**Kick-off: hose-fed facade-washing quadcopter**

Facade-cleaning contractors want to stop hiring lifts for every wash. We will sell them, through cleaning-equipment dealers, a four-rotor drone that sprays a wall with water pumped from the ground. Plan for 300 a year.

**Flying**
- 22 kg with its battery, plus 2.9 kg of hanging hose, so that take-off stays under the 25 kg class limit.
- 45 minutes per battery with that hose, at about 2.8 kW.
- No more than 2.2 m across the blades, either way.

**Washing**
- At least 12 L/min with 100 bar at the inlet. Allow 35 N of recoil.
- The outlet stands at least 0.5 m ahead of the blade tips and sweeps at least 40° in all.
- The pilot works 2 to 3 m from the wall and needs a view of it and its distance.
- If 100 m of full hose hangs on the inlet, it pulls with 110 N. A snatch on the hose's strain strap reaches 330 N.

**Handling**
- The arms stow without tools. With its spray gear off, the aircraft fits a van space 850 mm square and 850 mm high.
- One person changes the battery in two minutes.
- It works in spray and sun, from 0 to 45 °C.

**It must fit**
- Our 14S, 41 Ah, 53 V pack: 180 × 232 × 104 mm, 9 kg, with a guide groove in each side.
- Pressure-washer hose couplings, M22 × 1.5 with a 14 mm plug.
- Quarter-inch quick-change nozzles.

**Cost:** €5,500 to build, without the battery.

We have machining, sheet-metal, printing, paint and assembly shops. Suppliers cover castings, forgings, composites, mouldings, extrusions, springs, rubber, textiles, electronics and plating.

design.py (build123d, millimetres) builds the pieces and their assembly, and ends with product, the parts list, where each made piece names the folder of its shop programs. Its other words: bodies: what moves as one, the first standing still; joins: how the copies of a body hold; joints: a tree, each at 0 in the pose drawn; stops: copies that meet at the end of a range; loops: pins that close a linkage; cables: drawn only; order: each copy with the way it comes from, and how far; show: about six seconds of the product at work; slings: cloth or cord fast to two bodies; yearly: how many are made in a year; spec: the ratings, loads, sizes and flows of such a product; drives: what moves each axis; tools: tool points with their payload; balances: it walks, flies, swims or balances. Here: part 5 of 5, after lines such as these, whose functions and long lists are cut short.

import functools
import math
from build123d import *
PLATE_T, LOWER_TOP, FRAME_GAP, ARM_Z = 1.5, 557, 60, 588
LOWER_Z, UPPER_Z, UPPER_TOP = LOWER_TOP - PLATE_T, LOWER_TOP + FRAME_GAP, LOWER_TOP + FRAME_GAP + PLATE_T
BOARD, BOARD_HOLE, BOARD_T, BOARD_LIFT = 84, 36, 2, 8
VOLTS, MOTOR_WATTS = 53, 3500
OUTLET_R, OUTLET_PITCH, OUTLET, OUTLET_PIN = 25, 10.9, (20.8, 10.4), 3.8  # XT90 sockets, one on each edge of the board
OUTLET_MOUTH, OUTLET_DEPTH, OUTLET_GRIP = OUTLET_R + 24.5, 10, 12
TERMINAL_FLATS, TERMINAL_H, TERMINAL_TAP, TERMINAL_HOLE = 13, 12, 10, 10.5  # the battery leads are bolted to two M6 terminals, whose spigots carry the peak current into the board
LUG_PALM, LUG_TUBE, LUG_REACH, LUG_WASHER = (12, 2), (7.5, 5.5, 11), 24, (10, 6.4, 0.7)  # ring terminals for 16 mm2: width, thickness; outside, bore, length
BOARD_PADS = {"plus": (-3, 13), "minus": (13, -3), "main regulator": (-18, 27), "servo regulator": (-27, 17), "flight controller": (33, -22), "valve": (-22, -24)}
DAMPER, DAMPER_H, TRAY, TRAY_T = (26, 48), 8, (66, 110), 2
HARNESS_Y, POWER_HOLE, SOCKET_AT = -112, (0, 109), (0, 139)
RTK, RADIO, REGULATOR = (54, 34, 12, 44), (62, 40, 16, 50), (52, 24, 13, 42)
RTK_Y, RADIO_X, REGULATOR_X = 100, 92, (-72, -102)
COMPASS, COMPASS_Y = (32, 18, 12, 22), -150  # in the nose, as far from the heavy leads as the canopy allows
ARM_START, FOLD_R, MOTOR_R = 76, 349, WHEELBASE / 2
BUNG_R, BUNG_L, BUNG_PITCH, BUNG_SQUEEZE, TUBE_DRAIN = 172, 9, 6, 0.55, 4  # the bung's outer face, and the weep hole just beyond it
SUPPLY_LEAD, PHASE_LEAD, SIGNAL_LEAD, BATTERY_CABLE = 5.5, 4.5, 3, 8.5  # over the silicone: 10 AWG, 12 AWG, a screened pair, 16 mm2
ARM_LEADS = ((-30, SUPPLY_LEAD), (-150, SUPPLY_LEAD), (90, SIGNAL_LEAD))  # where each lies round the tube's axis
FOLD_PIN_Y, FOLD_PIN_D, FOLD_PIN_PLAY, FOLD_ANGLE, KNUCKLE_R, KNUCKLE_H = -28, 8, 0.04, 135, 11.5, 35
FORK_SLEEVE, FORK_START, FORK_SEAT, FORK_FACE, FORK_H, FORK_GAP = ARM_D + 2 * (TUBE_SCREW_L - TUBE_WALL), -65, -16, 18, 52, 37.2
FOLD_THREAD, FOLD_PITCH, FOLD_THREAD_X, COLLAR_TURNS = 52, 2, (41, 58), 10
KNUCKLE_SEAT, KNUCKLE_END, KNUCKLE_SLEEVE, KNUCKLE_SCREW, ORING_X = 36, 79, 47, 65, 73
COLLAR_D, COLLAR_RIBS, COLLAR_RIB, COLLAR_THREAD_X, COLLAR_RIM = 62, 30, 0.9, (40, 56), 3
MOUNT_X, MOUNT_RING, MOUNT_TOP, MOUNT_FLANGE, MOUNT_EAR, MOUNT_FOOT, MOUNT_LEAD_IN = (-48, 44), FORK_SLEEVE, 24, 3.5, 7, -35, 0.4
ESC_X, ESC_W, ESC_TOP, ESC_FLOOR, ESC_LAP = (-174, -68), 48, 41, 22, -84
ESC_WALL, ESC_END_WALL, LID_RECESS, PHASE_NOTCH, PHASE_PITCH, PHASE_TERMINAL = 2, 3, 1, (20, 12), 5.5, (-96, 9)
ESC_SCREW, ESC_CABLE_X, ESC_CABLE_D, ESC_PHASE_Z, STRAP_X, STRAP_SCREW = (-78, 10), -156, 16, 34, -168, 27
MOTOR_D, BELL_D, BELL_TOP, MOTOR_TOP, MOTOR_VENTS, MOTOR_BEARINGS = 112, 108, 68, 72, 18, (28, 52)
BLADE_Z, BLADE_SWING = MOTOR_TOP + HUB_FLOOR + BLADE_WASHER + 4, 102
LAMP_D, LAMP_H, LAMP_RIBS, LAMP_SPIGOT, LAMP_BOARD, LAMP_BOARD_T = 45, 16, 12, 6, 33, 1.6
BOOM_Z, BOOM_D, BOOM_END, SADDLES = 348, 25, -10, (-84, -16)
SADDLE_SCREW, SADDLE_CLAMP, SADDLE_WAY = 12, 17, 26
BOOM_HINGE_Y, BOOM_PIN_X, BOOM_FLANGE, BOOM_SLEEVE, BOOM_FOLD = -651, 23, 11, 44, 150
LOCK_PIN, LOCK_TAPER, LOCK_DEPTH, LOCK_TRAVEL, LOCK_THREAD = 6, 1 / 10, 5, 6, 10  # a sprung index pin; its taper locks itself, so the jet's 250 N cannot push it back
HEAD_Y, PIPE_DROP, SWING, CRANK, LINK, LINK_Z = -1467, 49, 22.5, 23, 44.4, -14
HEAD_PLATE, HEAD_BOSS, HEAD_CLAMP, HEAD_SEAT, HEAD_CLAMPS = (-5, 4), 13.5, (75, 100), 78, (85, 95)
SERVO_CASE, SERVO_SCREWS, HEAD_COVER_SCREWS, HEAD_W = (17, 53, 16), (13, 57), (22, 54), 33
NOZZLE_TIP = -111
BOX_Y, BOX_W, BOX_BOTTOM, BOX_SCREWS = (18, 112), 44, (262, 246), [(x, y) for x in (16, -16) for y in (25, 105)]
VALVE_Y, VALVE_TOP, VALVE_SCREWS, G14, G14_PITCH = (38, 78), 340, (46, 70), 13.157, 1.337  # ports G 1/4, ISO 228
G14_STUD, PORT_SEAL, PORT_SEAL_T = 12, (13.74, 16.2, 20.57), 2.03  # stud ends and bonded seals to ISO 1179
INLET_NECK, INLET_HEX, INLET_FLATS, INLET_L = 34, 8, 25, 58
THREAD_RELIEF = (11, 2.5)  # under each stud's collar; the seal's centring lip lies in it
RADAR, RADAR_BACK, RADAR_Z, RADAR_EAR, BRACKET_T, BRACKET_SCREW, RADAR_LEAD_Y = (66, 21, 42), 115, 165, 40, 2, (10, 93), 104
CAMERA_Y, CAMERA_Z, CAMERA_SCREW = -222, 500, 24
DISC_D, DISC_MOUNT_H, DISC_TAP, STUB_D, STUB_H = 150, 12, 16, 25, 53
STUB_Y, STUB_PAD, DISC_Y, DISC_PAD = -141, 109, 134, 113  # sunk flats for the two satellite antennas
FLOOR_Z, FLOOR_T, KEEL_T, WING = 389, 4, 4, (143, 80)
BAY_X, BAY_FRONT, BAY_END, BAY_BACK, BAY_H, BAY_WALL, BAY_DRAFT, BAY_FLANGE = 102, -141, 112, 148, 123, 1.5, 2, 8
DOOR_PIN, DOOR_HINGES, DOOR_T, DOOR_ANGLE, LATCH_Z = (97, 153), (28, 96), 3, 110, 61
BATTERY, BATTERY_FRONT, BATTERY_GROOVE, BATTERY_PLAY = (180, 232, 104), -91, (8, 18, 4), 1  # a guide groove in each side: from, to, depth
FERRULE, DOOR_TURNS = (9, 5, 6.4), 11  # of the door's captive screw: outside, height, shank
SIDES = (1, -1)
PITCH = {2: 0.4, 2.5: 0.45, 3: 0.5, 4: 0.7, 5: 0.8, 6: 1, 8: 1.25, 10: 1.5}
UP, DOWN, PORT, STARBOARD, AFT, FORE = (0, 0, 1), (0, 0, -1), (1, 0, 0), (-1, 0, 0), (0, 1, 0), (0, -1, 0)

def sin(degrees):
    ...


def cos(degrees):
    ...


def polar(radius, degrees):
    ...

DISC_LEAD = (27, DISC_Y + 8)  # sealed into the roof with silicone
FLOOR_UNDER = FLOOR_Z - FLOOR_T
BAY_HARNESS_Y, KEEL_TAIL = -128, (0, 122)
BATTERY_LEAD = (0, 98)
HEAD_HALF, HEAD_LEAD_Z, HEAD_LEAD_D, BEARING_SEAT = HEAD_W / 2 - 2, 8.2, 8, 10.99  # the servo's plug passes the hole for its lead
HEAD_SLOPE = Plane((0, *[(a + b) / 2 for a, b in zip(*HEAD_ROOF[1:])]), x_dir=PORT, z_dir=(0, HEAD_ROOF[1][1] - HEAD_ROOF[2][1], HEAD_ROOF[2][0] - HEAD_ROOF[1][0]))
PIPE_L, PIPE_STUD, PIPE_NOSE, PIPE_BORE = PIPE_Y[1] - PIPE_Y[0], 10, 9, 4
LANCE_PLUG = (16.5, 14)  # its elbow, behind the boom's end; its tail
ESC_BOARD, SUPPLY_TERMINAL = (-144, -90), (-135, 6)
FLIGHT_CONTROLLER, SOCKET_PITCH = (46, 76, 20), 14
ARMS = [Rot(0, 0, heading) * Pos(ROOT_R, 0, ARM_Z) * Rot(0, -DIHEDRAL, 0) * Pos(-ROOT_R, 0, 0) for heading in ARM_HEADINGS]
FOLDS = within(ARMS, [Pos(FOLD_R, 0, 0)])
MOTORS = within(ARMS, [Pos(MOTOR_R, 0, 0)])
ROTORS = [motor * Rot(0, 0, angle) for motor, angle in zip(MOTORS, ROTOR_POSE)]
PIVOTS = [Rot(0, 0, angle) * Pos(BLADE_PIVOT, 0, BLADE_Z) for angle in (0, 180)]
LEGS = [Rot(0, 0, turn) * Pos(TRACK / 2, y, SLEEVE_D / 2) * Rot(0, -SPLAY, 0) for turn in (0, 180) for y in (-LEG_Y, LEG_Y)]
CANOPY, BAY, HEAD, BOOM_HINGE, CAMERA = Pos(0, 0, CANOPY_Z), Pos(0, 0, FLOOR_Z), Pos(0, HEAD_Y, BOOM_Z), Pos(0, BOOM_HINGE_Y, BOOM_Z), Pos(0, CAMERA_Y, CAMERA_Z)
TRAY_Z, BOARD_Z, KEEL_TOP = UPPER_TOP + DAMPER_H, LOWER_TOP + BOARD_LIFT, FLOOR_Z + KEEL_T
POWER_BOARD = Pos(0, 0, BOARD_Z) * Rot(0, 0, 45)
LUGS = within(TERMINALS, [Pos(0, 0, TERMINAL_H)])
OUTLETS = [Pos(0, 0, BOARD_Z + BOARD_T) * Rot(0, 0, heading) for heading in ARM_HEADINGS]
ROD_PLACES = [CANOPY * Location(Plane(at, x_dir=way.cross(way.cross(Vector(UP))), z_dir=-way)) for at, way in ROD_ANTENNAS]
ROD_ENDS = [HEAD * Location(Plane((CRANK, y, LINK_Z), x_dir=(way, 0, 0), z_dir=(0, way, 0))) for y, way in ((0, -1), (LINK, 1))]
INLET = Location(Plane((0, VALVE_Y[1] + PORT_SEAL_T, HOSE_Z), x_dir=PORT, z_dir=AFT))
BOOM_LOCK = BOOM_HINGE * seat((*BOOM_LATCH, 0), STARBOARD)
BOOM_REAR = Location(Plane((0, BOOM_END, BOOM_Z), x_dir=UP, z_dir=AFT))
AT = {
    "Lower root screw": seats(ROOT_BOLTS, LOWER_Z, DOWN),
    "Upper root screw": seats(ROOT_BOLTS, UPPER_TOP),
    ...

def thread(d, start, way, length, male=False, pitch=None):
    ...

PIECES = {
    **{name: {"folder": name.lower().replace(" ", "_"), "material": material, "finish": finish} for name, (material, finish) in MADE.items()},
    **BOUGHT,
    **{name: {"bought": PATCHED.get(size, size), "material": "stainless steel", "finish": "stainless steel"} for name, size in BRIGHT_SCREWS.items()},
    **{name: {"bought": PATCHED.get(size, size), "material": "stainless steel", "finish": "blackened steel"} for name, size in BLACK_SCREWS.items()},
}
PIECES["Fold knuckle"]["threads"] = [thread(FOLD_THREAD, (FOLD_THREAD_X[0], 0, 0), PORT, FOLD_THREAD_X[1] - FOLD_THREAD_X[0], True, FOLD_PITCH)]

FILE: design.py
PIECES["Inlet nipple"]["threads"] = [thread(G14, (0, 0, -G14_STUD), UP, G14_STUD - THREAD_RELIEF[1], True, G14_PITCH), thread(22, (0, 0, INLET_L), DOWN, INLET_L - INLET_NECK - INLET_HEX - 3, True, 1.5)]
PIECES["Nozzle pipe"]["threads"] = [thread(10, (0, 0, 0), UP, PIPE_NOSE, True, 1), thread(8, (0, 0, PIPE_L + 2), UP, PIPE_STUD - 2, True, 1)]
PIECES["Fold collar"]["threads"] = [thread(FOLD_THREAD, (COLLAR_THREAD_X[0], 0, 0), PORT, COLLAR_THREAD_X[1] - COLLAR_THREAD_X[0], False, FOLD_PITCH)]


def one(name, number=1):
    return f"{name}-{number}"


def some(name, k, each=1):
    """The copies of a piece that belong to the k-th arm, leg or hub."""
    return [one(name, k * each + n + 1) for n in range(each)]


def point(place, *at):
    return [round(v, 3) for v in (place * Pos(*at)).position] if at else [round(v, 3) for v in place.position]


def way_of(place, way=UP):
    return [round(v, 5) for v in (place * Pos(*way)).position - place.position]


def blade_name(k, n):
    return one("Blade CCW" if k % 2 else "Blade CW", k // 2 * 2 + n + 1)


ARM_NAMES = ("front port", "rear port", "rear starboard", "front starboard")
OUTER_ARM = {"Fold knuckle": 1, "Fold bush": 2, "Collar O-ring": 1, "Knuckle screw": 2, "Outer tube": 1, "Motor mount": 1, "Mount screw": 3, "Mount pin screw": 4, "Accessory plate": 1, "Accessory screw": 2,
             "Controller case": 1, "Controller lid": 1, "Controller strap": 1, "Speed controller": 1, "Phase grommet": 1, "Cable bush": 1, "Case screw": 2, "Strap screw": 2, "Lid screw": 4, "Lamp lens": 1, "Lamp board": 1,
             "Motor base": 1, "Motor stator": 1, "Motor bearing": 2, "Motor screw": 4}
ROTOR = {"Motor bell": 1, "Hub": 1, "Hub cap": 1, "Hub screw": 4, "Blade screw": 2, "Blade sleeve": 2, "Blade washer": 4, "Blade spring": 2}
bodies = {
    "frame": ["Lower plate-1"],
    "front boom": ["Boom hinge knuckle-1", "Boom lock bush-1", "Band screw-2", "Front boom-1", "Hanger cap-2", "Hanger body-2", *some("Hose liner", 1, 2), "Hose whip-1", *some("Hanger screw", 1, 2),
                   "Head base-1", *some("Boom clamp screw", 0, 2), "Head cover-1", "Head hatch-1",
                   *some("Head cover screw", 0, 4), *some("Hatch screw", 0, 4), "Servo case-1", *some("Servo screw", 0, 2), *some("Swing bearing outer ring", 0, 2)],
    "boom lock": ["Boom lock pin-1"],
    "crank": ["Servo horn-1", "Rod end ball-2", "Ball screw-2"],
    "link": ["Rod end-1", "Rod end-2", "Link rod-1", "Link nut-1"],
    "nozzle": ["Swing lever-1", "Pivot screw-1", "Bearing spacer-1", *some("Swing bearing inner ring", 0, 2), "Rod end ball-1", "Ball screw-1", "Nozzle post-1", *some("Lever screw", 0, 2),
               *some("Pipe clamp screw", 0, 2), "Nozzle pipe-1", "Hose end-1", "Coupler seal-1", "Coupler-1", "Nozzle-1", "Nozzle guard-1"],
    "camera": ["Camera-1", "Camera lens-1"],
    "door": ["Bay door-1", "Door pad-1", "Door screw ferrule-1"],
    "door screw": ["Door screw-1"],
}
joints = [
    {"name": "boom lock", "type": "slide", "on": "frame", "moves": "boom lock", "at": point(BOOM_LOCK), "axis": STARBOARD, "range": [0, LOCK_TRAVEL]},
    {"name": "boom fold", "type": "hinge", "on": "frame", "moves": "front boom", "at": point(BOOM_HINGE, BOOM_PIN_X, 0, 0), "axis": UP, "range": [0, BOOM_FOLD], "after": {"boom lock": LOCK_TRAVEL},
     "holds_by": ["Boom lock pin-1", "Boom lock bush-1"]},
    {"name": "nozzle swing", "type": "hinge", "on": "front boom", "moves": "nozzle", "at": point(HEAD), "axis": UP, "range": [-SWING, SWING]},
    {"name": "servo", "type": "hinge", "on": "front boom", "moves": "crank", "at": point(HEAD, 0, LINK, 0), "axis": UP, "range": [-SWING, SWING]},
    {"name": "link", "type": "hinge", "on": "nozzle", "moves": "link", "at": point(ROD_ENDS[0]), "axis": UP},
    {"name": "camera tilt", "type": "hinge", "on": "frame", "moves": "camera", "at": point(CAMERA), "axis": PORT, "range": [-20, 90]},
    {"name": "door screw", "type": "screw", "on": "door", "moves": "door screw", "at": point(AT["Door screw"][0]), "axis": AFT, "pitch": PITCH[4], "range": [0, 360 * DOOR_TURNS]},
    {"name": "bay door", "type": "hinge", "on": "frame", "moves": "door", "at": point(BAY, *DOOR_PIN, 0), "axis": DOWN, "range": [0, DOOR_ANGLE], "after": {"door screw": 360 * DOOR_TURNS},
     "holds_by": ["Door screw-1", "Latch insert-1"]},
]
stops = [{"joint": "bay door", "at": at, "between": ["Bay door-1", "Bay frame-1"]} for at in (0, DOOR_ANGLE)]
stops += [{"joint": "boom fold", "at": at, "between": ["Boom hinge knuckle-1", "Boom hinge fork-1"]} for at in (0, BOOM_FOLD)]
stops += [{"joint": "door screw", "at": 360 * DOOR_TURNS, "between": ["Door screw-1", "Door screw ferrule-1"]}]
drives = [{"joint": "servo", "by": ["Servo case-1", "Servo horn-1"], "rated": 0.8, "peak": 2.4, "speed": 400},
          {"joint": "camera tilt", "by": ["Camera mount-1", "Camera-1"], "rated": 0.02, "peak": 0.04, "speed": 60}]
joins = [["Flight controller-1", "Avionics tray-1", "glue"],  # double-sided foam tape
         ["Canopy gasket-1", "Lower plate-1", "glue"], ["Door pad-1", "Bay door-1", "glue"], *[[pin, "Bay frame-1", "glue"] for pin in some("Door pin", 0, 2)],
         *[["Battery-1", rail, "rests"] for rail in some("Battery rail", 0, 2)], *[[nut, "Lower plate-1", "press"] for nut in some("Visor nut", 0, 2)],
         ["Battery plug-1", "Battery socket-1", "press"],  # held by its contact springs, and pulled by hand
         ["Harness grommet-1", "Lower plate-1", "press"], ["Power grommet-1", "Lower plate-1", "press"],  # their grooves straddle the plate
         ["Floor grommet-1", "Bay floor-1", "snap"], ["Cover grommet-1", "Bay cover-1", "snap"], ["Radar grommet-1", "Radar bracket-1", "snap"],
         *[[one("Saddle grommet", n), one("Boom saddle", n), "snap"] for n in (1, 2)], ["Boom plug-1", "Rear boom-1", "press"],
         ["Lance socket-1", "Boom plug-1", "press"], ["Door screw ferrule-1", "Bay door-1", "press"],
         *[[insert, "Valve box-1", "press"] for insert in some("Box insert", 0, 4)],  # melted in
         *[[saddle, "Rear boom-1", "clamp"] for saddle in some("Boom saddle", 0, 2)], ["Boom hinge fork-1", "Rear boom-1", "glue"], ["Boom hinge knuckle-1", "Front boom-1", "glue"],
         ["Boom lock bush-1", "Boom hinge knuckle-1", "press"], *[[terminal, "Power board-1", "solder"] for terminal in some("Battery terminal", 0, 2)],
         ["Head base-1", "Front boom-1", "clamp"], ["Boom pin-1", "Boom hinge fork-1", "press"], ["Nozzle post-1", "Nozzle pipe-1", "clamp"], ["Nozzle guard-1", "Nozzle-1", "press"],
         ["Nozzle-1", "Coupler-1", "press"],  # the coupler's balls lock it, and its sleeve lets it go
         *[[one(half, k + 1), boom, "clamp"] for k, boom in enumerate(("Rear boom-1", "Front boom-1")) for half in ("Hanger cap", "Hanger body")],
         *[[ring, "Head base-1", "press"] for ring in some("Swing bearing outer ring", 0, 2)]]
for k, arm in enumerate(ARM_NAMES):
    n = k + 1
    bodies |= {f"{arm} arm": [copy for name, each in OUTER_ARM.items() for copy in some(name, k, each)], f"{arm} collar": some("Fold collar", k),
               f"{arm} rotor": [copy for name, each in ROTOR.items() for copy in some(name, k, each)], **{f"{arm} blade {b + 1}": [blade_name(k, b)] for b in (0, 1)}}
    joints += [
        {"name": f"{arm} fold", "type": "hinge", "on": "frame", "moves": f"{arm} arm", "at": point(FOLDS[k], 0, FOLD_PIN_Y, 0), "axis": way_of(FOLDS[k], DOWN), "range": [0, FOLD_ANGLE],
         "after": {f"{arm} collar": 360 * COLLAR_TURNS, f"{arm} blade 1": 90, f"{arm} blade 2": -90}, "holds_by": [one("Fold collar", n), one("Fold fork", n)]},
        {"name": f"{arm} collar", "type": "screw", "on": f"{arm} arm", "moves": f"{arm} collar", "at": point(FOLDS[k]), "axis": way_of(FOLDS[k], PORT), "pitch": FOLD_PITCH, "range": [0, 360 * COLLAR_TURNS],
         "comes_out": True, "holds_by": [one("Collar O-ring", n), one("Fold collar", n)]},
        {"name": f"{arm} rotor", "type": "hinge", "on": f"{arm} arm", "moves": f"{arm} rotor", "at": point(MOTORS[k]), "axis": way_of(MOTORS[k])},
        *[{"name": f"{arm} blade {b + 1}", "type": "hinge", "on": f"{arm} rotor", "moves": f"{arm} blade {b + 1}", "at": point(ROTORS[k] * PIVOTS[b]), "axis": way_of(MOTORS[k]),
           "range": [-BLADE_SWING, BLADE_SWING], "holds_by": [one("Blade washer", 4 * k + 2 * b + 2), blade_name(k, b)]} for b in (0, 1)]]
    stops += [{"joint": f"{arm} fold", "at": at, "between": [one("Fold knuckle", n), one("Fold fork", n)]} for at in (0, FOLD_ANGLE)]
    drives += [{"joint": f"{arm} rotor", "by": [one("Motor base", n), one("Motor bell", n)], "rated": 4.5, "peak": 9, "speed": 24000}]
    joins += [[one("Arm socket", n), "Power board-1", "solder"],
              [one("Arm plug", n), one("Arm socket", n), "press"],  # held by its contact springs, and pulled by hand
              [one("Root clamp", n), one("Inner tube", n), "clamp"], [one("Arm strap", n), one("Inner tube", n), "clamp"], *[[one(seal, n), one("Inner tube", n), "press"] for seal in ("Arm surround", "Arm bung")],
              [one("Fold fork", n), one("Inner tube", n), "glue"], *[[piece, one("Outer tube", n), "glue"] for piece in (one("Fold knuckle", n), *some("Knuckle screw", k, 2))],
              *[[bush, one("Fold knuckle", n), "press"] for bush in some("Fold bush", k, 2)], [one("Motor mount", n), one("Outer tube", n), "clamp"], [one("Controller strap", n), one("Outer tube", n), "clamp"],
              [one("Cable bush", n), one("Controller case", n), "press"],
              *[[one(piece, n), one("Controller case", n), "glue"] for piece in ("Speed controller", "Controller lid")], [one("Lamp lens", n), one("Outer tube", n), "glue"],  # silicone, which seals and peels for a repair
              [one("Lamp board", n), one("Lamp lens", n), "glue"], *[[one(clamp, n), one("Leg", n), "clamp"] for clamp in ("Leg socket", "Bay clamp", "Skid tee")],
              [one("Skid tee", n), one("Skid", k // 2 + 1), "glue"], [one("Skid sleeve", n), one("Skid", k // 2 + 1), "press"]]


def put(names, way=None, travel=40):
    step = {"put": [names] if isinstance(names, str) else list(names)}
    return {**step, "from": list(way), "travel": travel} if way else step


def drive(name, k=0, each=None, travel=25):
    """Steps that put these fasteners in along their own axes."""
    steps = {}
    for n in range(k * each, (k + 1) * each) if each else range(len(AT[name])):
        steps.setdefault(tuple(round(v, 4) + 0 for v in way_of(AT[name][n])), []).append(one(name, n + 1))
    return [put(names, way, travel) for way, names in steps.items()]


def every(name, count):
    return some(name, 0, count)


def arm_steps(k):
    n, (out, inward, up, down) = k + 1, (way_of(ARMS[k], way) for way in (PORT, STARBOARD, UP, DOWN))
    return [
        {"group": f"lamp {n}", "steps": [put(one("Lamp lens", n)), put(one("Lamp board", n), inward, 10)]},
        {"group": f"outer arm {n}", "steps": [
            put(one("Fold knuckle", n)), *drive("Fold bush", k, 2, 12), {**put(one("Collar O-ring", n)), "in_place": "opened"}, put(one("Outer tube", n), out, 50), *drive("Knuckle screw", k, 2, 8)]},
        {"group": f"arm {n}", "steps": [
            put(one("Fold fork", n)), put(one("Inner tube", n), inward, 55), *drive("Fork screw", k, 4, 10), put(one("Arm strap", n), inward, 215), put(one("Arm surround", n), inward, 105), put(one("Arm bung", n), inward, 105),
            put(f"@outer arm {n}", out, 40), put(one("Fold pin", n), down, 55), *drive("Pin screw", k, 1, 10), put(one("Fold collar", n), out, 400),
            put(one("Motor mount", n), out, 130), *drive("Mount pin screw", k, 4, 10), *drive("Mount screw", k, 3), put(one("Accessory plate", n), down, 10), *drive("Accessory screw", k, 2),
            put(one("Controller case", n), up, 30), *drive("Case screw", k, 2), put(one("Controller strap", n), down, 45), *drive("Strap screw", k, 2),
            put(one("Cable bush", n), up, 30), put(one("Speed controller", n), up),
            put([one("Motor base", n), one("Motor stator", n), *some("Motor bearing", k, 2), one("Motor bell", n)], up), *drive("Motor screw", k, 4),
            put(one("Phase grommet", n), up, 20), put(one("Controller lid", n), up), *drive("Lid screw", k, 4), put(f"@lamp {n}", out, 15)]},
        put(one("Arm plug", n), way_of(OUTLETS[k], PORT), OUTLET_DEPTH + 1), put(f"@arm {n}", out, 110), *drive("Root pin screw", k, 1), *drive("Root pinch screw", k, 2)]


def leg_steps(k):
    n, down = k + 1, way_of(LEGS[k], DOWN)
    return [put(one("Leg", n), down), *drive("Socket clamp screw", k, 1), put(one("Bay clamp", n), down, 440), *drive("Bay clamp screw", k, 2), put(one("Skid tee", n), down, 30)]


def propeller_steps(k):
    """The two blades of a hub are a matched pair, and go on the hub that they were trimmed with."""
    n, up = k + 1, way_of(ARMS[k])
    return [put(one("Hub", n), up), *drive("Hub screw", k, 4), put(some("Blade sleeve", k, 2), up), put(some("Blade washer", k, 4)[::2], up), put([blade_name(k, b) for b in (0, 1)], up), put(some("Blade washer", k, 4)[1::2], up),
            put(some("Blade spring", k, 2), up), put(one("Hub cap", n), up), *drive("Blade screw", k, 2, 40)]


# "opened": grommets are folded into their holes, O-rings are stretched on, and the gasket is laid round the posts
order = [
    put("Lower plate-1"), *drive("Visor nut", travel=10), *drive("Vent plug"), *drive("Vent nut"), put(every("Leg socket", 4), DOWN), *drive("Socket screw"), put(every("Canopy post", 8) + every("Frame standoff", 8) + every("Board spacer", 4), UP),
    *drive("Lower plate screw"), *drive("Spacer screw"), put("Compass-1", UP), *drive("Compass screw"),
    {"group": "power board", "steps": [put("Power board-1"), put(every("Arm socket", 4) + every("Battery terminal", 2), UP, 10)]}, put("@power board", UP, 70), *drive("Board screw"),
    {**put(["Harness grommet-1", "Power grommet-1"]), "in_place": "opened"},
    put(["Camera mount-1", "Camera-1", "Camera lens-1", "Camera dome-1"], DOWN), put("Battery socket-1", DOWN), *drive("Fitting screw"), {**put("Canopy gasket-1"), "in_place": "opened"},
    put(every("Battery lug", 2), UP), put(every("Terminal washer", 2), UP), *drive("Terminal screw"),
    put(every("Root clamp", 4), UP, 70), *drive("Lower root screw"),
    *[step for k in range(4) for step in arm_steps(k)],
    {"group": "deck", "steps": [put("Upper plate-1"), put([*every("RTK receiver", 2), "Radio-1", "Main regulator-1", "Servo regulator-1", *every("Damper", 4)], UP), *drive("Module screw"), *drive("Damper nut")]},
    put("@deck", UP), *drive("Upper plate screw"), *drive("Upper root screw"), put("Avionics tray-1", UP), *drive("Tray screw"), put("Flight controller-1", UP),
    *[step for k in range(4) for step in leg_steps(k)], put(every("Skid", 2), FORE, 340), *drive("Skid pin screw", travel=10), *drive("Tee screw"),
    put(["Skid sleeve-1", "Skid sleeve-4"], FORE, 150), put(["Skid sleeve-2", "Skid sleeve-3"], AFT, 150),
    {"group": "bay", "steps": [
        put("Bay floor-1"), put("Keel-1", UP), put("Battery stop-1", UP), *drive("Stop screw"), *drive("Stop nut"), *drive("Tail screw"), *drive("Tail nut"), *drive("Eye screw"), *drive("Hose eye"),
        put(every("Battery rail", 2), UP), *drive("Rail screw"),
        {"group": "valve", "steps": [put("Valve-1"), put("Valve block-1", UP), *drive("Valve screw", travel=60), put(["Port seal ring-2", "Port seal lip-2"], AFT), put("Inlet nipple-1", AFT),
                                     put(["Port seal ring-1", "Port seal lip-1"], FORE), put(["Hose-1", "Hose whip-1", "Hose end-1"], FORE)]},
        {"group": "box", "steps": [put("Valve box-1"), *drive("Box insert", travel=10)]},
        put("@valve", DOWN), put(every("Boom saddle", 2), PORT, 60), *drive("Keel screw"), put("@box", DOWN, 145), *drive("Box screw"), put("Radar bracket-1", DOWN), *drive("Bracket screw"),
        put("Radar-1", FORE), *drive("Radar screw"), *drive("Radar nut"), put("Bay cover-1", UP, 60), *drive("Cover screw"), {**put(["Floor grommet-1", "Cover grommet-1", "Radar grommet-1", *every("Saddle grommet", 2)]), "in_place": "opened"},
        put(every("Bay post", 2), UP), *drive("Post screw"), *drive("Latch insert"), put("Bay frame-1", UP, 135), *drive("Frame sleeve", travel=10), *drive("Frame screw")]},
    put("@bay", DOWN, 540), *drive("Wing screw"),
    {"group": "head", "steps": [
        put("Head base-1"), put(["Swing bearing outer ring-1", "Swing bearing inner ring-1"], DOWN, 10), put("Bearing spacer-1", UP, 20), put(["Swing bearing outer ring-2", "Swing bearing inner ring-2"], UP, 10),
        put("Swing lever-1", DOWN), *drive("Pivot screw", travel=35), put("Servo case-1", UP), *drive("Servo screw"), put("Servo horn-1", DOWN),
        {"group": "link", "steps": [put("Link rod-1"), put("Link nut-1", FORE, 12), put(["Rod end-1", "Rod end ball-1"], FORE, 12), put(["Rod end-2", "Rod end ball-2"], AFT, 12)]},
        put("@link", DOWN), *drive("Ball screw"), put("Nozzle post-1", FORE), *drive("Lever screw"), put("Head cover-1", UP, 50), *drive("Head cover screw"),
        put("Head hatch-1", HEAD_SLOPE.z_dir), *drive("Hatch screw")]},
    {"group": "rear boom", "steps": [put("Rear boom-1"), put("Boom plug-1", AFT, 10), put("Lance socket-1", AFT, 15)]}, put("@rear boom", FORE, 100), *drive("Saddle screw"),
    put("Lance plug-1", AFT, 6.5),
    {"group": "boom hinge", "steps": [put("Boom hinge knuckle-1"), put("Boom lock bush-1", STARBOARD, 10), put("Boom hinge fork-1", AFT), put("Boom pin-1", UP), put(["Boom lock pin-1", "Boom lock body-1"], STARBOARD)]},
    put("@boom hinge", FORE), put("Front boom-1", FORE), *drive("Band screw"), put("@head", FORE), *drive("Boom clamp screw"), put("Nozzle pipe-1", FORE, 125), *drive("Pipe clamp screw"),
    put("Coupler seal-1", FORE), put(["Coupler-1", "Nozzle-1", "Nozzle guard-1"], FORE),
    put(every("Hose liner", 4)[::2], PORT), put(every("Hose liner", 4)[1::2], STARBOARD), put(every("Hanger body", 2), STARBOARD), put(every("Hanger cap", 2), PORT), *drive("Hanger screw"),
    {"group": "canopy", "steps": [
        put("Canopy-1"), put(["Roof O-ring-1", "Roof O-ring-3"], UP), put("Stub antenna-1", UP), *drive("Stub antenna nut", travel=10), put("Antenna mount-1", UP), put("Roof O-ring-2", UP),
        put("Disc antenna-1", UP), put("Antenna cushion-1", DOWN), put("Antenna washer-1", DOWN), *drive("Antenna bolt", travel=35),
        *drive("Antenna set screw", travel=10), *[put(one("Rod antenna", k + 1), way_of(place)) for k, place in enumerate(ROD_PLACES)], *drive("Rod antenna nut", travel=10)]},
    put("@canopy", UP, 230), *drive("Canopy screw"), put("Visor-1", UP), *drive("Visor screw"),
    *[step for k in range(4) for step in propeller_steps(k)],
    put("Battery-1", AFT, 260),
    {"group": "door", "steps": [put("Bay door-1"), put("Door pad-1", FORE)]},
    put("@door", AFT), put("Door pin-1", DOWN, 25), put("Door pin-2", UP, 25), put(["Door screw-1", "Door screw ferrule-1"], AFT), put("Battery plug-1", AFT),
]

RED, BLUE, LEAD = "#c0281e rubber", "#2a50a0 rubber", "black rubber"
FRAME, FC_Z, MODULE_Z = Pos(), TRAY_Z + TRAY_T + 9.5, UPPER_TOP + 8
RTK_X, RADIO_Y, REGULATOR_Y = RTK[0] / 2 - 2, RADIO[0] / 2 - 2, REGULATOR[0] / 2 - 2


def run(place, *points, body="frame"):
    """Points of a lead in a place's own coordinates: x, y, z and the way it runs there."""
    return [[body, point(place, x, y, z), way_of(place, Vector(way).normalized())] for x, y, z, way in points]


def lead(d, finish, *runs):
    return {"d": d, "finish": finish, "through": [spot for part in runs for spot in part]}


def pad(name, aside=0, high=0):
    return run(POWER_BOARD, (BOARD_PADS[name][0] + aside, BOARD_PADS[name][1], BOARD_T + high, UP))

def controller_socket(side, row):
    return run(FRAME, (side * (FLIGHT_CONTROLLER[0] / 2 - 2), row * SOCKET_PITCH, FC_Z, (side, 0, 0)))


def under_tray(side, row):
    """From the flight controller, down past the tray and through the upper plate."""
    return controller_socket(side, row) + run(FRAME, (side * 37.5, row * SOCKET_PITCH, UPPER_TOP + 3, DOWN), (side * 37.5, row * SOCKET_PITCH, UPPER_Z - 5, DOWN))


def along_arm(k, angle):
    """Through the bung, round a loose coil that holds 80 of slack where the fold takes 66 at most, and on through the knuckle."""
    radius, pitch = 14.5, 64
    coil = [(BUNG_R + 32 + n * pitch / 4, *polar(radius, turn := angle + 90 * (n + 1)), (pitch, *polar(2 * math.pi * radius, turn + 90))) for n in range(7)]
    held = [(x, *polar(BUNG_PITCH, angle), PORT) for x in (BUNG_R - BUNG_L - 1, BUNG_R + 1)]
    return run(ARMS[k], *held, *coil, (FOLD_R + FORK_SEAT, *polar(4, angle), PORT)) + run(FOLDS[k], (KNUCKLE_SEAT, *polar(4, angle), PORT), body=f"{ARM_NAMES[k]} arm")


def service_loop(centre, radius, heights, quarters, side, ahead):
    """A flat coil of spare lead, in the quarter of the deck that side and ahead name. It starts on its outer side, running away from the middle."""
    spots = [(polar(radius, 90 * n), polar(1, 90 * n + 90), heights[0] + (heights[1] - heights[0]) * n / quarters) for n in range(quarters + 1)]
    return run(FRAME, *[(side * (centre[0] + x), ahead * (centre[1] + y), z, (side * dx, ahead * dy, 0)) for (x, y), (dx, dy), z in spots])


def to_receiver(ahead):
    """The service loop over a satellite receiver, and the way into its socket."""
    loop = service_loop((0, RTK_Y + 2), 26, (MODULE_Z + 20, MODULE_Z + 10), 8, 1, ahead)
    return loop + run(FRAME, (38, ahead * 126, MODULE_Z + 5, PORT), (50, ahead * 113, MODULE_Z + 2, (0, -ahead, 0)), (RTK_X, ahead * RTK_Y, MODULE_Z, STARBOARD))


def under_bay(dx, dy, end):
    """Down the nose, through the bay and back along its underside through the saddles."""
    way_z = BOOM_Z + SADDLE_WAY + dy
    return run(FRAME, (3 * dx, -68, UPPER_TOP, DOWN), (dx, HARNESS_Y + dy, LOWER_TOP + 8, DOWN), (dx, HARNESS_Y + dy, FLOOR_Z + BAY_H - 6, DOWN), (dx, BAY_HARNESS_Y + dy, FLOOR_Z + 6, DOWN),
               (dx, BAY_HARNESS_Y + dy, FLOOR_UNDER, DOWN), (dx, BAY_HARNESS_Y + 16, way_z, AFT), (dx, end, way_z, AFT))


# 53 V, 53 A in hover, 264 A with all four motors at their peak: battery, which holds the fuse and the on/off switch > 180 A plug and socket (400 A peak), 16 mm2, bolted lugs > power board
#   > four XT90 outlets, 90 A each, 10 AWG > speed controllers, which hold their own draw to 80 A and report it by CAN > motors, 47 A rated and 94 A peak in 12 AWG
#   each controller feeds its 12 V, 0.06 A lamp; the flight controller lets the sum of the four pass 180 A for 10 s only
#   > 3 A fuses > main and servo regulators; > 1 A fuse and MOSFET, chopped to 48 V > valve coil, 0.2 A
# 12 V, 6 A: main regulator > radio and, through it, the camera with its tilt motor; > the flight controller's CAN port > radar, whose lead brings the wall's distance back
# 7.4 V, 5 A: servo regulator > lance plug > swing servo, 2.5 A at stall; the flight controller's pulse, and the servo's position on a fourth core, pass through the regulator's plug
# 5 V, 1 A, of which 0.85 A is drawn: converter on the power board > flight controller > RTK receivers > compass; the same lead brings the pack's volts, and takes the valve's signal back
# The flight controller commands each speed controller by CAN, and cuts all four on the radio's stop command.
# It lands the aircraft with a fifth of the pack's charge left.
# It takes its heading from the two satellite antennas, and from the compass where the facade shadows them.
# It sweeps the jet about the centre as a sine of 1.5 Hz, whatever the width: a quarter of the lance's first mode, and quick enough to yaw the aircraft by 2.5 deg at most.
# It holds the jet no more than 7 deg aside, which is what the rotors' yaw torque can balance.
# It drops the valve, whose spring shuts it, within 0.1 s if the servo's position is lost or strays 5 deg from its course, or the heading strays 10 deg.
cables = []
for side, finish, lug in zip((-1, 1), (RED, LEAD), LUGS):
    plug_z, lead_z, apart = LOWER_Z - 10, FLOOR_Z + BATTERY_LEAD[1], side * (BATTERY_CABLE / 2 + 0.3)
    lug_z = BOARD_Z + BOARD_T + TERMINAL_H + LUG_TUBE[0] / 2
    cables += [lead(BATTERY_CABLE, finish, run(FRAME, (side * 7, BATTERY_FRONT + BATTERY[1], lead_z, AFT), (side * 7, SOCKET_AT[1] + 46, lead_z, AFT),
                                               (side * 7, SOCKET_AT[1] + 76, (lead_z + plug_z) / 2, UP), (side * 7, SOCKET_AT[1] + 46, plug_z, FORE))),
               lead(BATTERY_CABLE, finish, run(lug, (LUG_REACH, 0, LUG_TUBE[0] / 2, PORT)),
                    run(FRAME, (apart, POWER_HOLE[1] - 32, lug_z + 2, AFT), (apart, POWER_HOLE[1], LOWER_TOP, DOWN), (apart, POWER_HOLE[1], LOWER_Z - 6, DOWN)))]
    cables += [lead(2, finish, pad(name, side * 2, 9), run(FRAME, (-24 + shift + side, 44, 600, (0.3, 1, 0.3)), (-12 + shift + side, 68, UPPER_TOP, UP), (x / 2 - 8, 66 + side - shift, MODULE_Z + 8, STARBOARD),
                                                           (x + side * 2, REGULATOR[0] / 2 - 2, MODULE_Z, FORE))) for name, x, shift in (("main regulator", REGULATOR_X[0], 0), ("servo regulator", REGULATOR_X[1], -4.5))]
for k, arm in enumerate(ARM_NAMES):
    unit_run = functools.partial(run, MOTORS[k], body=f"{arm} arm")
    side, ahead = (1 if k < 2 else -1), (1 if k in (1, 2) else -1)
    cables += [lead(SUPPLY_LEAD, finish, run(OUTLETS[k], (OUTLET_MOUTH + OUTLET_GRIP, pole * OUTLET_PITCH / 2, OUTLET[1] / 2, PORT)), run(ARMS[k], (ARM_START + 6, pole * 4.5, -13, (1, 0, 0.15))), along_arm(k, angle),
                    unit_run((ESC_CABLE_X - 20, pole * 3, -4, PORT), (ESC_CABLE_X, pole * 3, 17, UP), (SUPPLY_TERMINAL[0] - 3, pole * SUPPLY_TERMINAL[1], 36, PORT)))
               for pole, finish, (angle, _) in zip(SIDES, (RED, LEAD), ARM_LEADS)]
    cables += [lead(SIGNAL_LEAD, BLUE, under_tray(side, 2 * ahead), run(ARMS[k], (ARM_START + 4, 0, 3, PORT)), along_arm(k, ARM_LEADS[2][0]),
                    unit_run((ESC_CABLE_X - 20, 0, 2, PORT), (ESC_CABLE_X - 4.6, 0, 17, UP), (ESC_CABLE_X - 4.6, 0, 23, UP), (ESC_BOARD[0] - 6, 0, 34, PORT), (ESC_BOARD[0] + 4, 0, ESC_FLOOR + 7, (1, 0, -1)))),
               *[lead(PHASE_LEAD, LEAD, unit_run((PHASE_TERMINAL[0] + 3, phase * PHASE_TERMINAL[1], ESC_PHASE_Z, PORT), (ESC_X[1] - 5, phase * PHASE_PITCH, ESC_PHASE_Z, PORT),
                                                 (3 - MOTOR_D / 2, phase * PHASE_PITCH, ESC_PHASE_Z, PORT))) for phase in (-1, 0, 1)],
               *[lead(1.4, finish, unit_run((ESC_BOARD[0], pole, ESC_FLOOR + 3.5, STARBOARD), (ESC_CABLE_X + 4, pole, 17, DOWN), (ESC_BOARD[0] + 6, pole, 5, PORT), (MOUNT_X[1] - LAMP_BOARD_T, pole * 2, 0, PORT)))
                 for pole, finish in ((1, RED), (-1, LEAD))],
               # All six antenna leads have a service loop, so that the canopy can be lifted 230 with them plugged in.
               lead(2, LEAD, run(ROD_PLACES[k], (0, 0, -7, DOWN)), run(FRAME, (side * 133, ahead * 54, 596, UP), (side * 134, ahead * 46, UPPER_TOP, UP)),
                    service_loop((104, 72), 13, (MODULE_Z + 4, MODULE_Z + 14), 10 if side > 0 else 11, side, ahead),
                    run(FRAME, *([(0, ahead * 59, MODULE_Z + 18, PORT)] if side < 0 else []), (RADIO_X + side * 11, ahead * RADIO_Y, MODULE_Z, (0, -ahead, 0))))]
cables += [
    lead(4, BLUE, under_tray(1, -1), run(POWER_BOARD, (*BOARD_PADS["flight controller"], BOARD_T + 6, DOWN))),
    lead(3, BLUE, controller_socket(1, 1), run(FRAME, (58, 30, MODULE_Z + 6, AFT), (RADIO_X - 4, RADIO_Y, MODULE_Z, FORE))),
    lead(3, BLUE, controller_socket(-1, 1), run(FRAME, (-46, 40, MODULE_Z + 8, AFT), (-46, 84, MODULE_Z + 2, AFT), (-RTK_X, RTK_Y, MODULE_Z, PORT))),
    lead(3, BLUE, run(FRAME, (-RTK_X, RTK_Y + 6, MODULE_Z, STARBOARD), (-52, 80, MODULE_Z + 2, FORE), (-52, -80, MODULE_Z + 2, FORE), (-RTK_X, -RTK_Y, MODULE_Z, PORT))),
    lead(3, BLUE, run(FRAME, (-RTK_X, -RTK_Y - 6, MODULE_Z, STARBOARD), (-40, -128, MODULE_Z, FORE), (-31, -147, 598, DOWN), (2 - COMPASS[0] / 2, COMPASS_Y, LOWER_TOP + 8, PORT))),
    lead(2, BLUE, controller_socket(-1, -1), run(FRAME, (-58, -42, MODULE_Z + 14, (-1, -0.5, 0)), (-90, -46, MODULE_Z + 6, STARBOARD), (REGULATOR_X[1] - 4, -REGULATOR_Y, MODULE_Z, AFT))),
    lead(3, LEAD, controller_socket(-1, 0), run(FRAME, (-48, -18, MODULE_Z + 9, FORE), (-63, -39, MODULE_Z + 4, STARBOARD), (REGULATOR_X[0] - 4, -REGULATOR_Y, MODULE_Z, AFT))),
    lead(3, LEAD, run(CANOPY, (0, STUB_Y, STUB_PAD - 8, DOWN)), run(FRAME, (-14, -136, MODULE_Z + 21, (-1, 0.5, 0)), (-28, -104, MODULE_Z + 22, AFT), (0, -75, MODULE_Z + 22, PORT)), to_receiver(-1)),
    lead(3, LEAD, run(CANOPY, (*DISC_LEAD, DISC_PAD + DISC_MOUNT_H + 13, DOWN), (*DISC_LEAD, DISC_PAD - 4, DOWN)),
         run(FRAME, (8, 131, MODULE_Z + 25, STARBOARD), (-28, 104, MODULE_Z + 23, FORE), (0, 75, MODULE_Z + 22, PORT)), to_receiver(1)),
    *[lead(2, finish, run(FRAME, (REGULATOR_X[0] + pole + 3, -REGULATOR_Y, MODULE_Z, FORE), (-40, -58 + pole, MODULE_Z + 9, PORT), (50, -58 + pole, MODULE_Z + 9, PORT), (RADIO_X - 5 - pole, -RADIO_Y, MODULE_Z, AFT)))
      for pole, finish in ((1, RED), (-1, LEAD))],
    lead(3.5, LEAD, run(FRAME, (RADIO_X + 3, -RADIO_Y, MODULE_Z, FORE), (48, -68, MODULE_Z + 12, STARBOARD), (14, -68, UPPER_TOP, DOWN), (0, HARNESS_Y - 4, LOWER_TOP + 6, DOWN), (0, HARNESS_Y - 4, LOWER_Z - 4, DOWN),
                        (0, HARNESS_Y - 30, CAMERA_Z + 27, FORE), (0, CAMERA_Y + 31, CAMERA_Z + 27, FORE))),
    lead(3, LEAD, run(FRAME, (REGULATOR_X[1] + 3, -REGULATOR_Y, MODULE_Z, FORE), (-30, -70, MODULE_Z + 10, PORT)), under_bay(0, -1.9, BOOM_END + 6), run(BOOM_REAR, (LANCE_PLUG[1], 0, LANCE_PLUG[0], STARBOARD))),
    lead(3, LEAD, run(BOOM_REAR, (0, 0, -10, DOWN)), run(BOOM_HINGE, *[(8 if n % 2 else -8, 60 + 30 * n, 0, FORE) for n in range(12, -1, -1)], (0, BOOM_FLANGE, 0, FORE)),
         run(BOOM_HINGE, (0, -BOOM_FLANGE, 0, FORE), body="front boom"),
         run(HEAD, (0, HEAD_CLAMP[1], HEAD_LEAD_Z, FORE), (0, HEAD_CLAMP[0] - 3, HEAD_LEAD_Z, FORE), (0, SERVO_CASE[1], 17, FORE), body="front boom")),
    lead(3, LEAD, pad("valve", 0, 6), run(FRAME, (0, -68, 596, FORE)), under_bay(-1.8, 1.2, BOX_Y[0] - 4)[1:], run(FRAME, (-12.5, 30, 352, DOWN), (-12.5, 28, 308, DOWN), (-4, VALVE_Y[0] + 4.5, 290, AFT))),
    lead(3, LEAD, controller_socket(1, 0), run(FRAME, (48, -24, MODULE_Z + 14, FORE), (24, -64, MODULE_Z + 14, STARBOARD)), under_bay(1.8, 1.2, BOX_Y[0] - 4),
         run(FRAME, (10, 42, 372, AFT), (13, 93, 340, DOWN), (13, 95, 295, DOWN), (0, RADAR_LEAD_Y, BOX_BOTTOM[1] + 8, DOWN), (0, RADAR_LEAD_Y, RADAR_Z + 50, DOWN))),
]


def flying(turns):
    return {f"{arm} rotor": 360 * turns * (1 if k % 2 else -1) for k, arm in enumerate(ARM_NAMES)} | {"boom fold": 0}


product = {
    "name": "Facade-washing quadcopter",
    "yearly": 300,
    "pieces": PIECES,
    "bodies": bodies,
    "joins": joins,
    "joints": joints,
    "stops": stops,
    "loops": [{"between": ["link", "crank"], "at": point(ROD_ENDS[1]), "axis": UP}],
    "slings": [["Hose-1", "frame", "front boom"], ["Hose whip-1", "front boom", "nozzle"]],  # one hose, fast at its two ends only: it slides in the hangers
    "drives": drives,
    "tools": [{"on": "Nozzle-1", "at": point(HEAD, 0, NOZZLE_TIP, -PIPE_DROP), "payload_kg": 0}, {"on": "Inlet nipple-1", "at": point(INLET, 0, 0, INLET_L), "payload_kg": 2.9}],
    "balances": True,
    "cables": cables,
    "order": order,
    "show": [{"move": flying(1), "seconds": 1}, {"move": {**flying(4), "servo": SWING, "camera tilt": 30}, "seconds": 1.2, "steady": True}, {"move": {**flying(8), "servo": -SWING}, "seconds": 1.4, "steady": True},
             {"move": {**flying(12), "servo": SWING, "camera tilt": 60}, "seconds": 1.4, "steady": True}, {"move": {**flying(14), "servo": 0, "camera tilt": 0}, "seconds": 1, "steady": True}],
    "spec": {"grams": 22000, "volts": VOLTS, "watts": 2800, "run_hours": 0.75, "mates": [["Inlet nipple-1", "M22x1.5"]],
             "loads": [{"on": "Inlet nipple-1", "newtons": 110, "way": DOWN, "at": point(INLET, 0, 0, INLET_L)},  # all 100 m of the supply hose, full
                       {"on": "Hose eye-1", "newtons": 330, "way": DOWN, "at": point(AT["Hose eye"][0], 0, 0, 25)},  # a snatch of that hose on its strap
                       {"on": "Nozzle-1", "newtons": 35, "way": [round(sin(SWING), 3), round(cos(SWING), 3), 0], "at": point(HEAD, 0, 0, -PIPE_DROP)}],  # the jet's recoil at full swing
             "flows": [{"of": "water", "bar": 100, "in": point(INLET, 0, 0, INLET_L - 6), "out": point(HEAD, 0, NOZZLE_TIP + 13, -PIPE_DROP), "bore": 4}]},
}
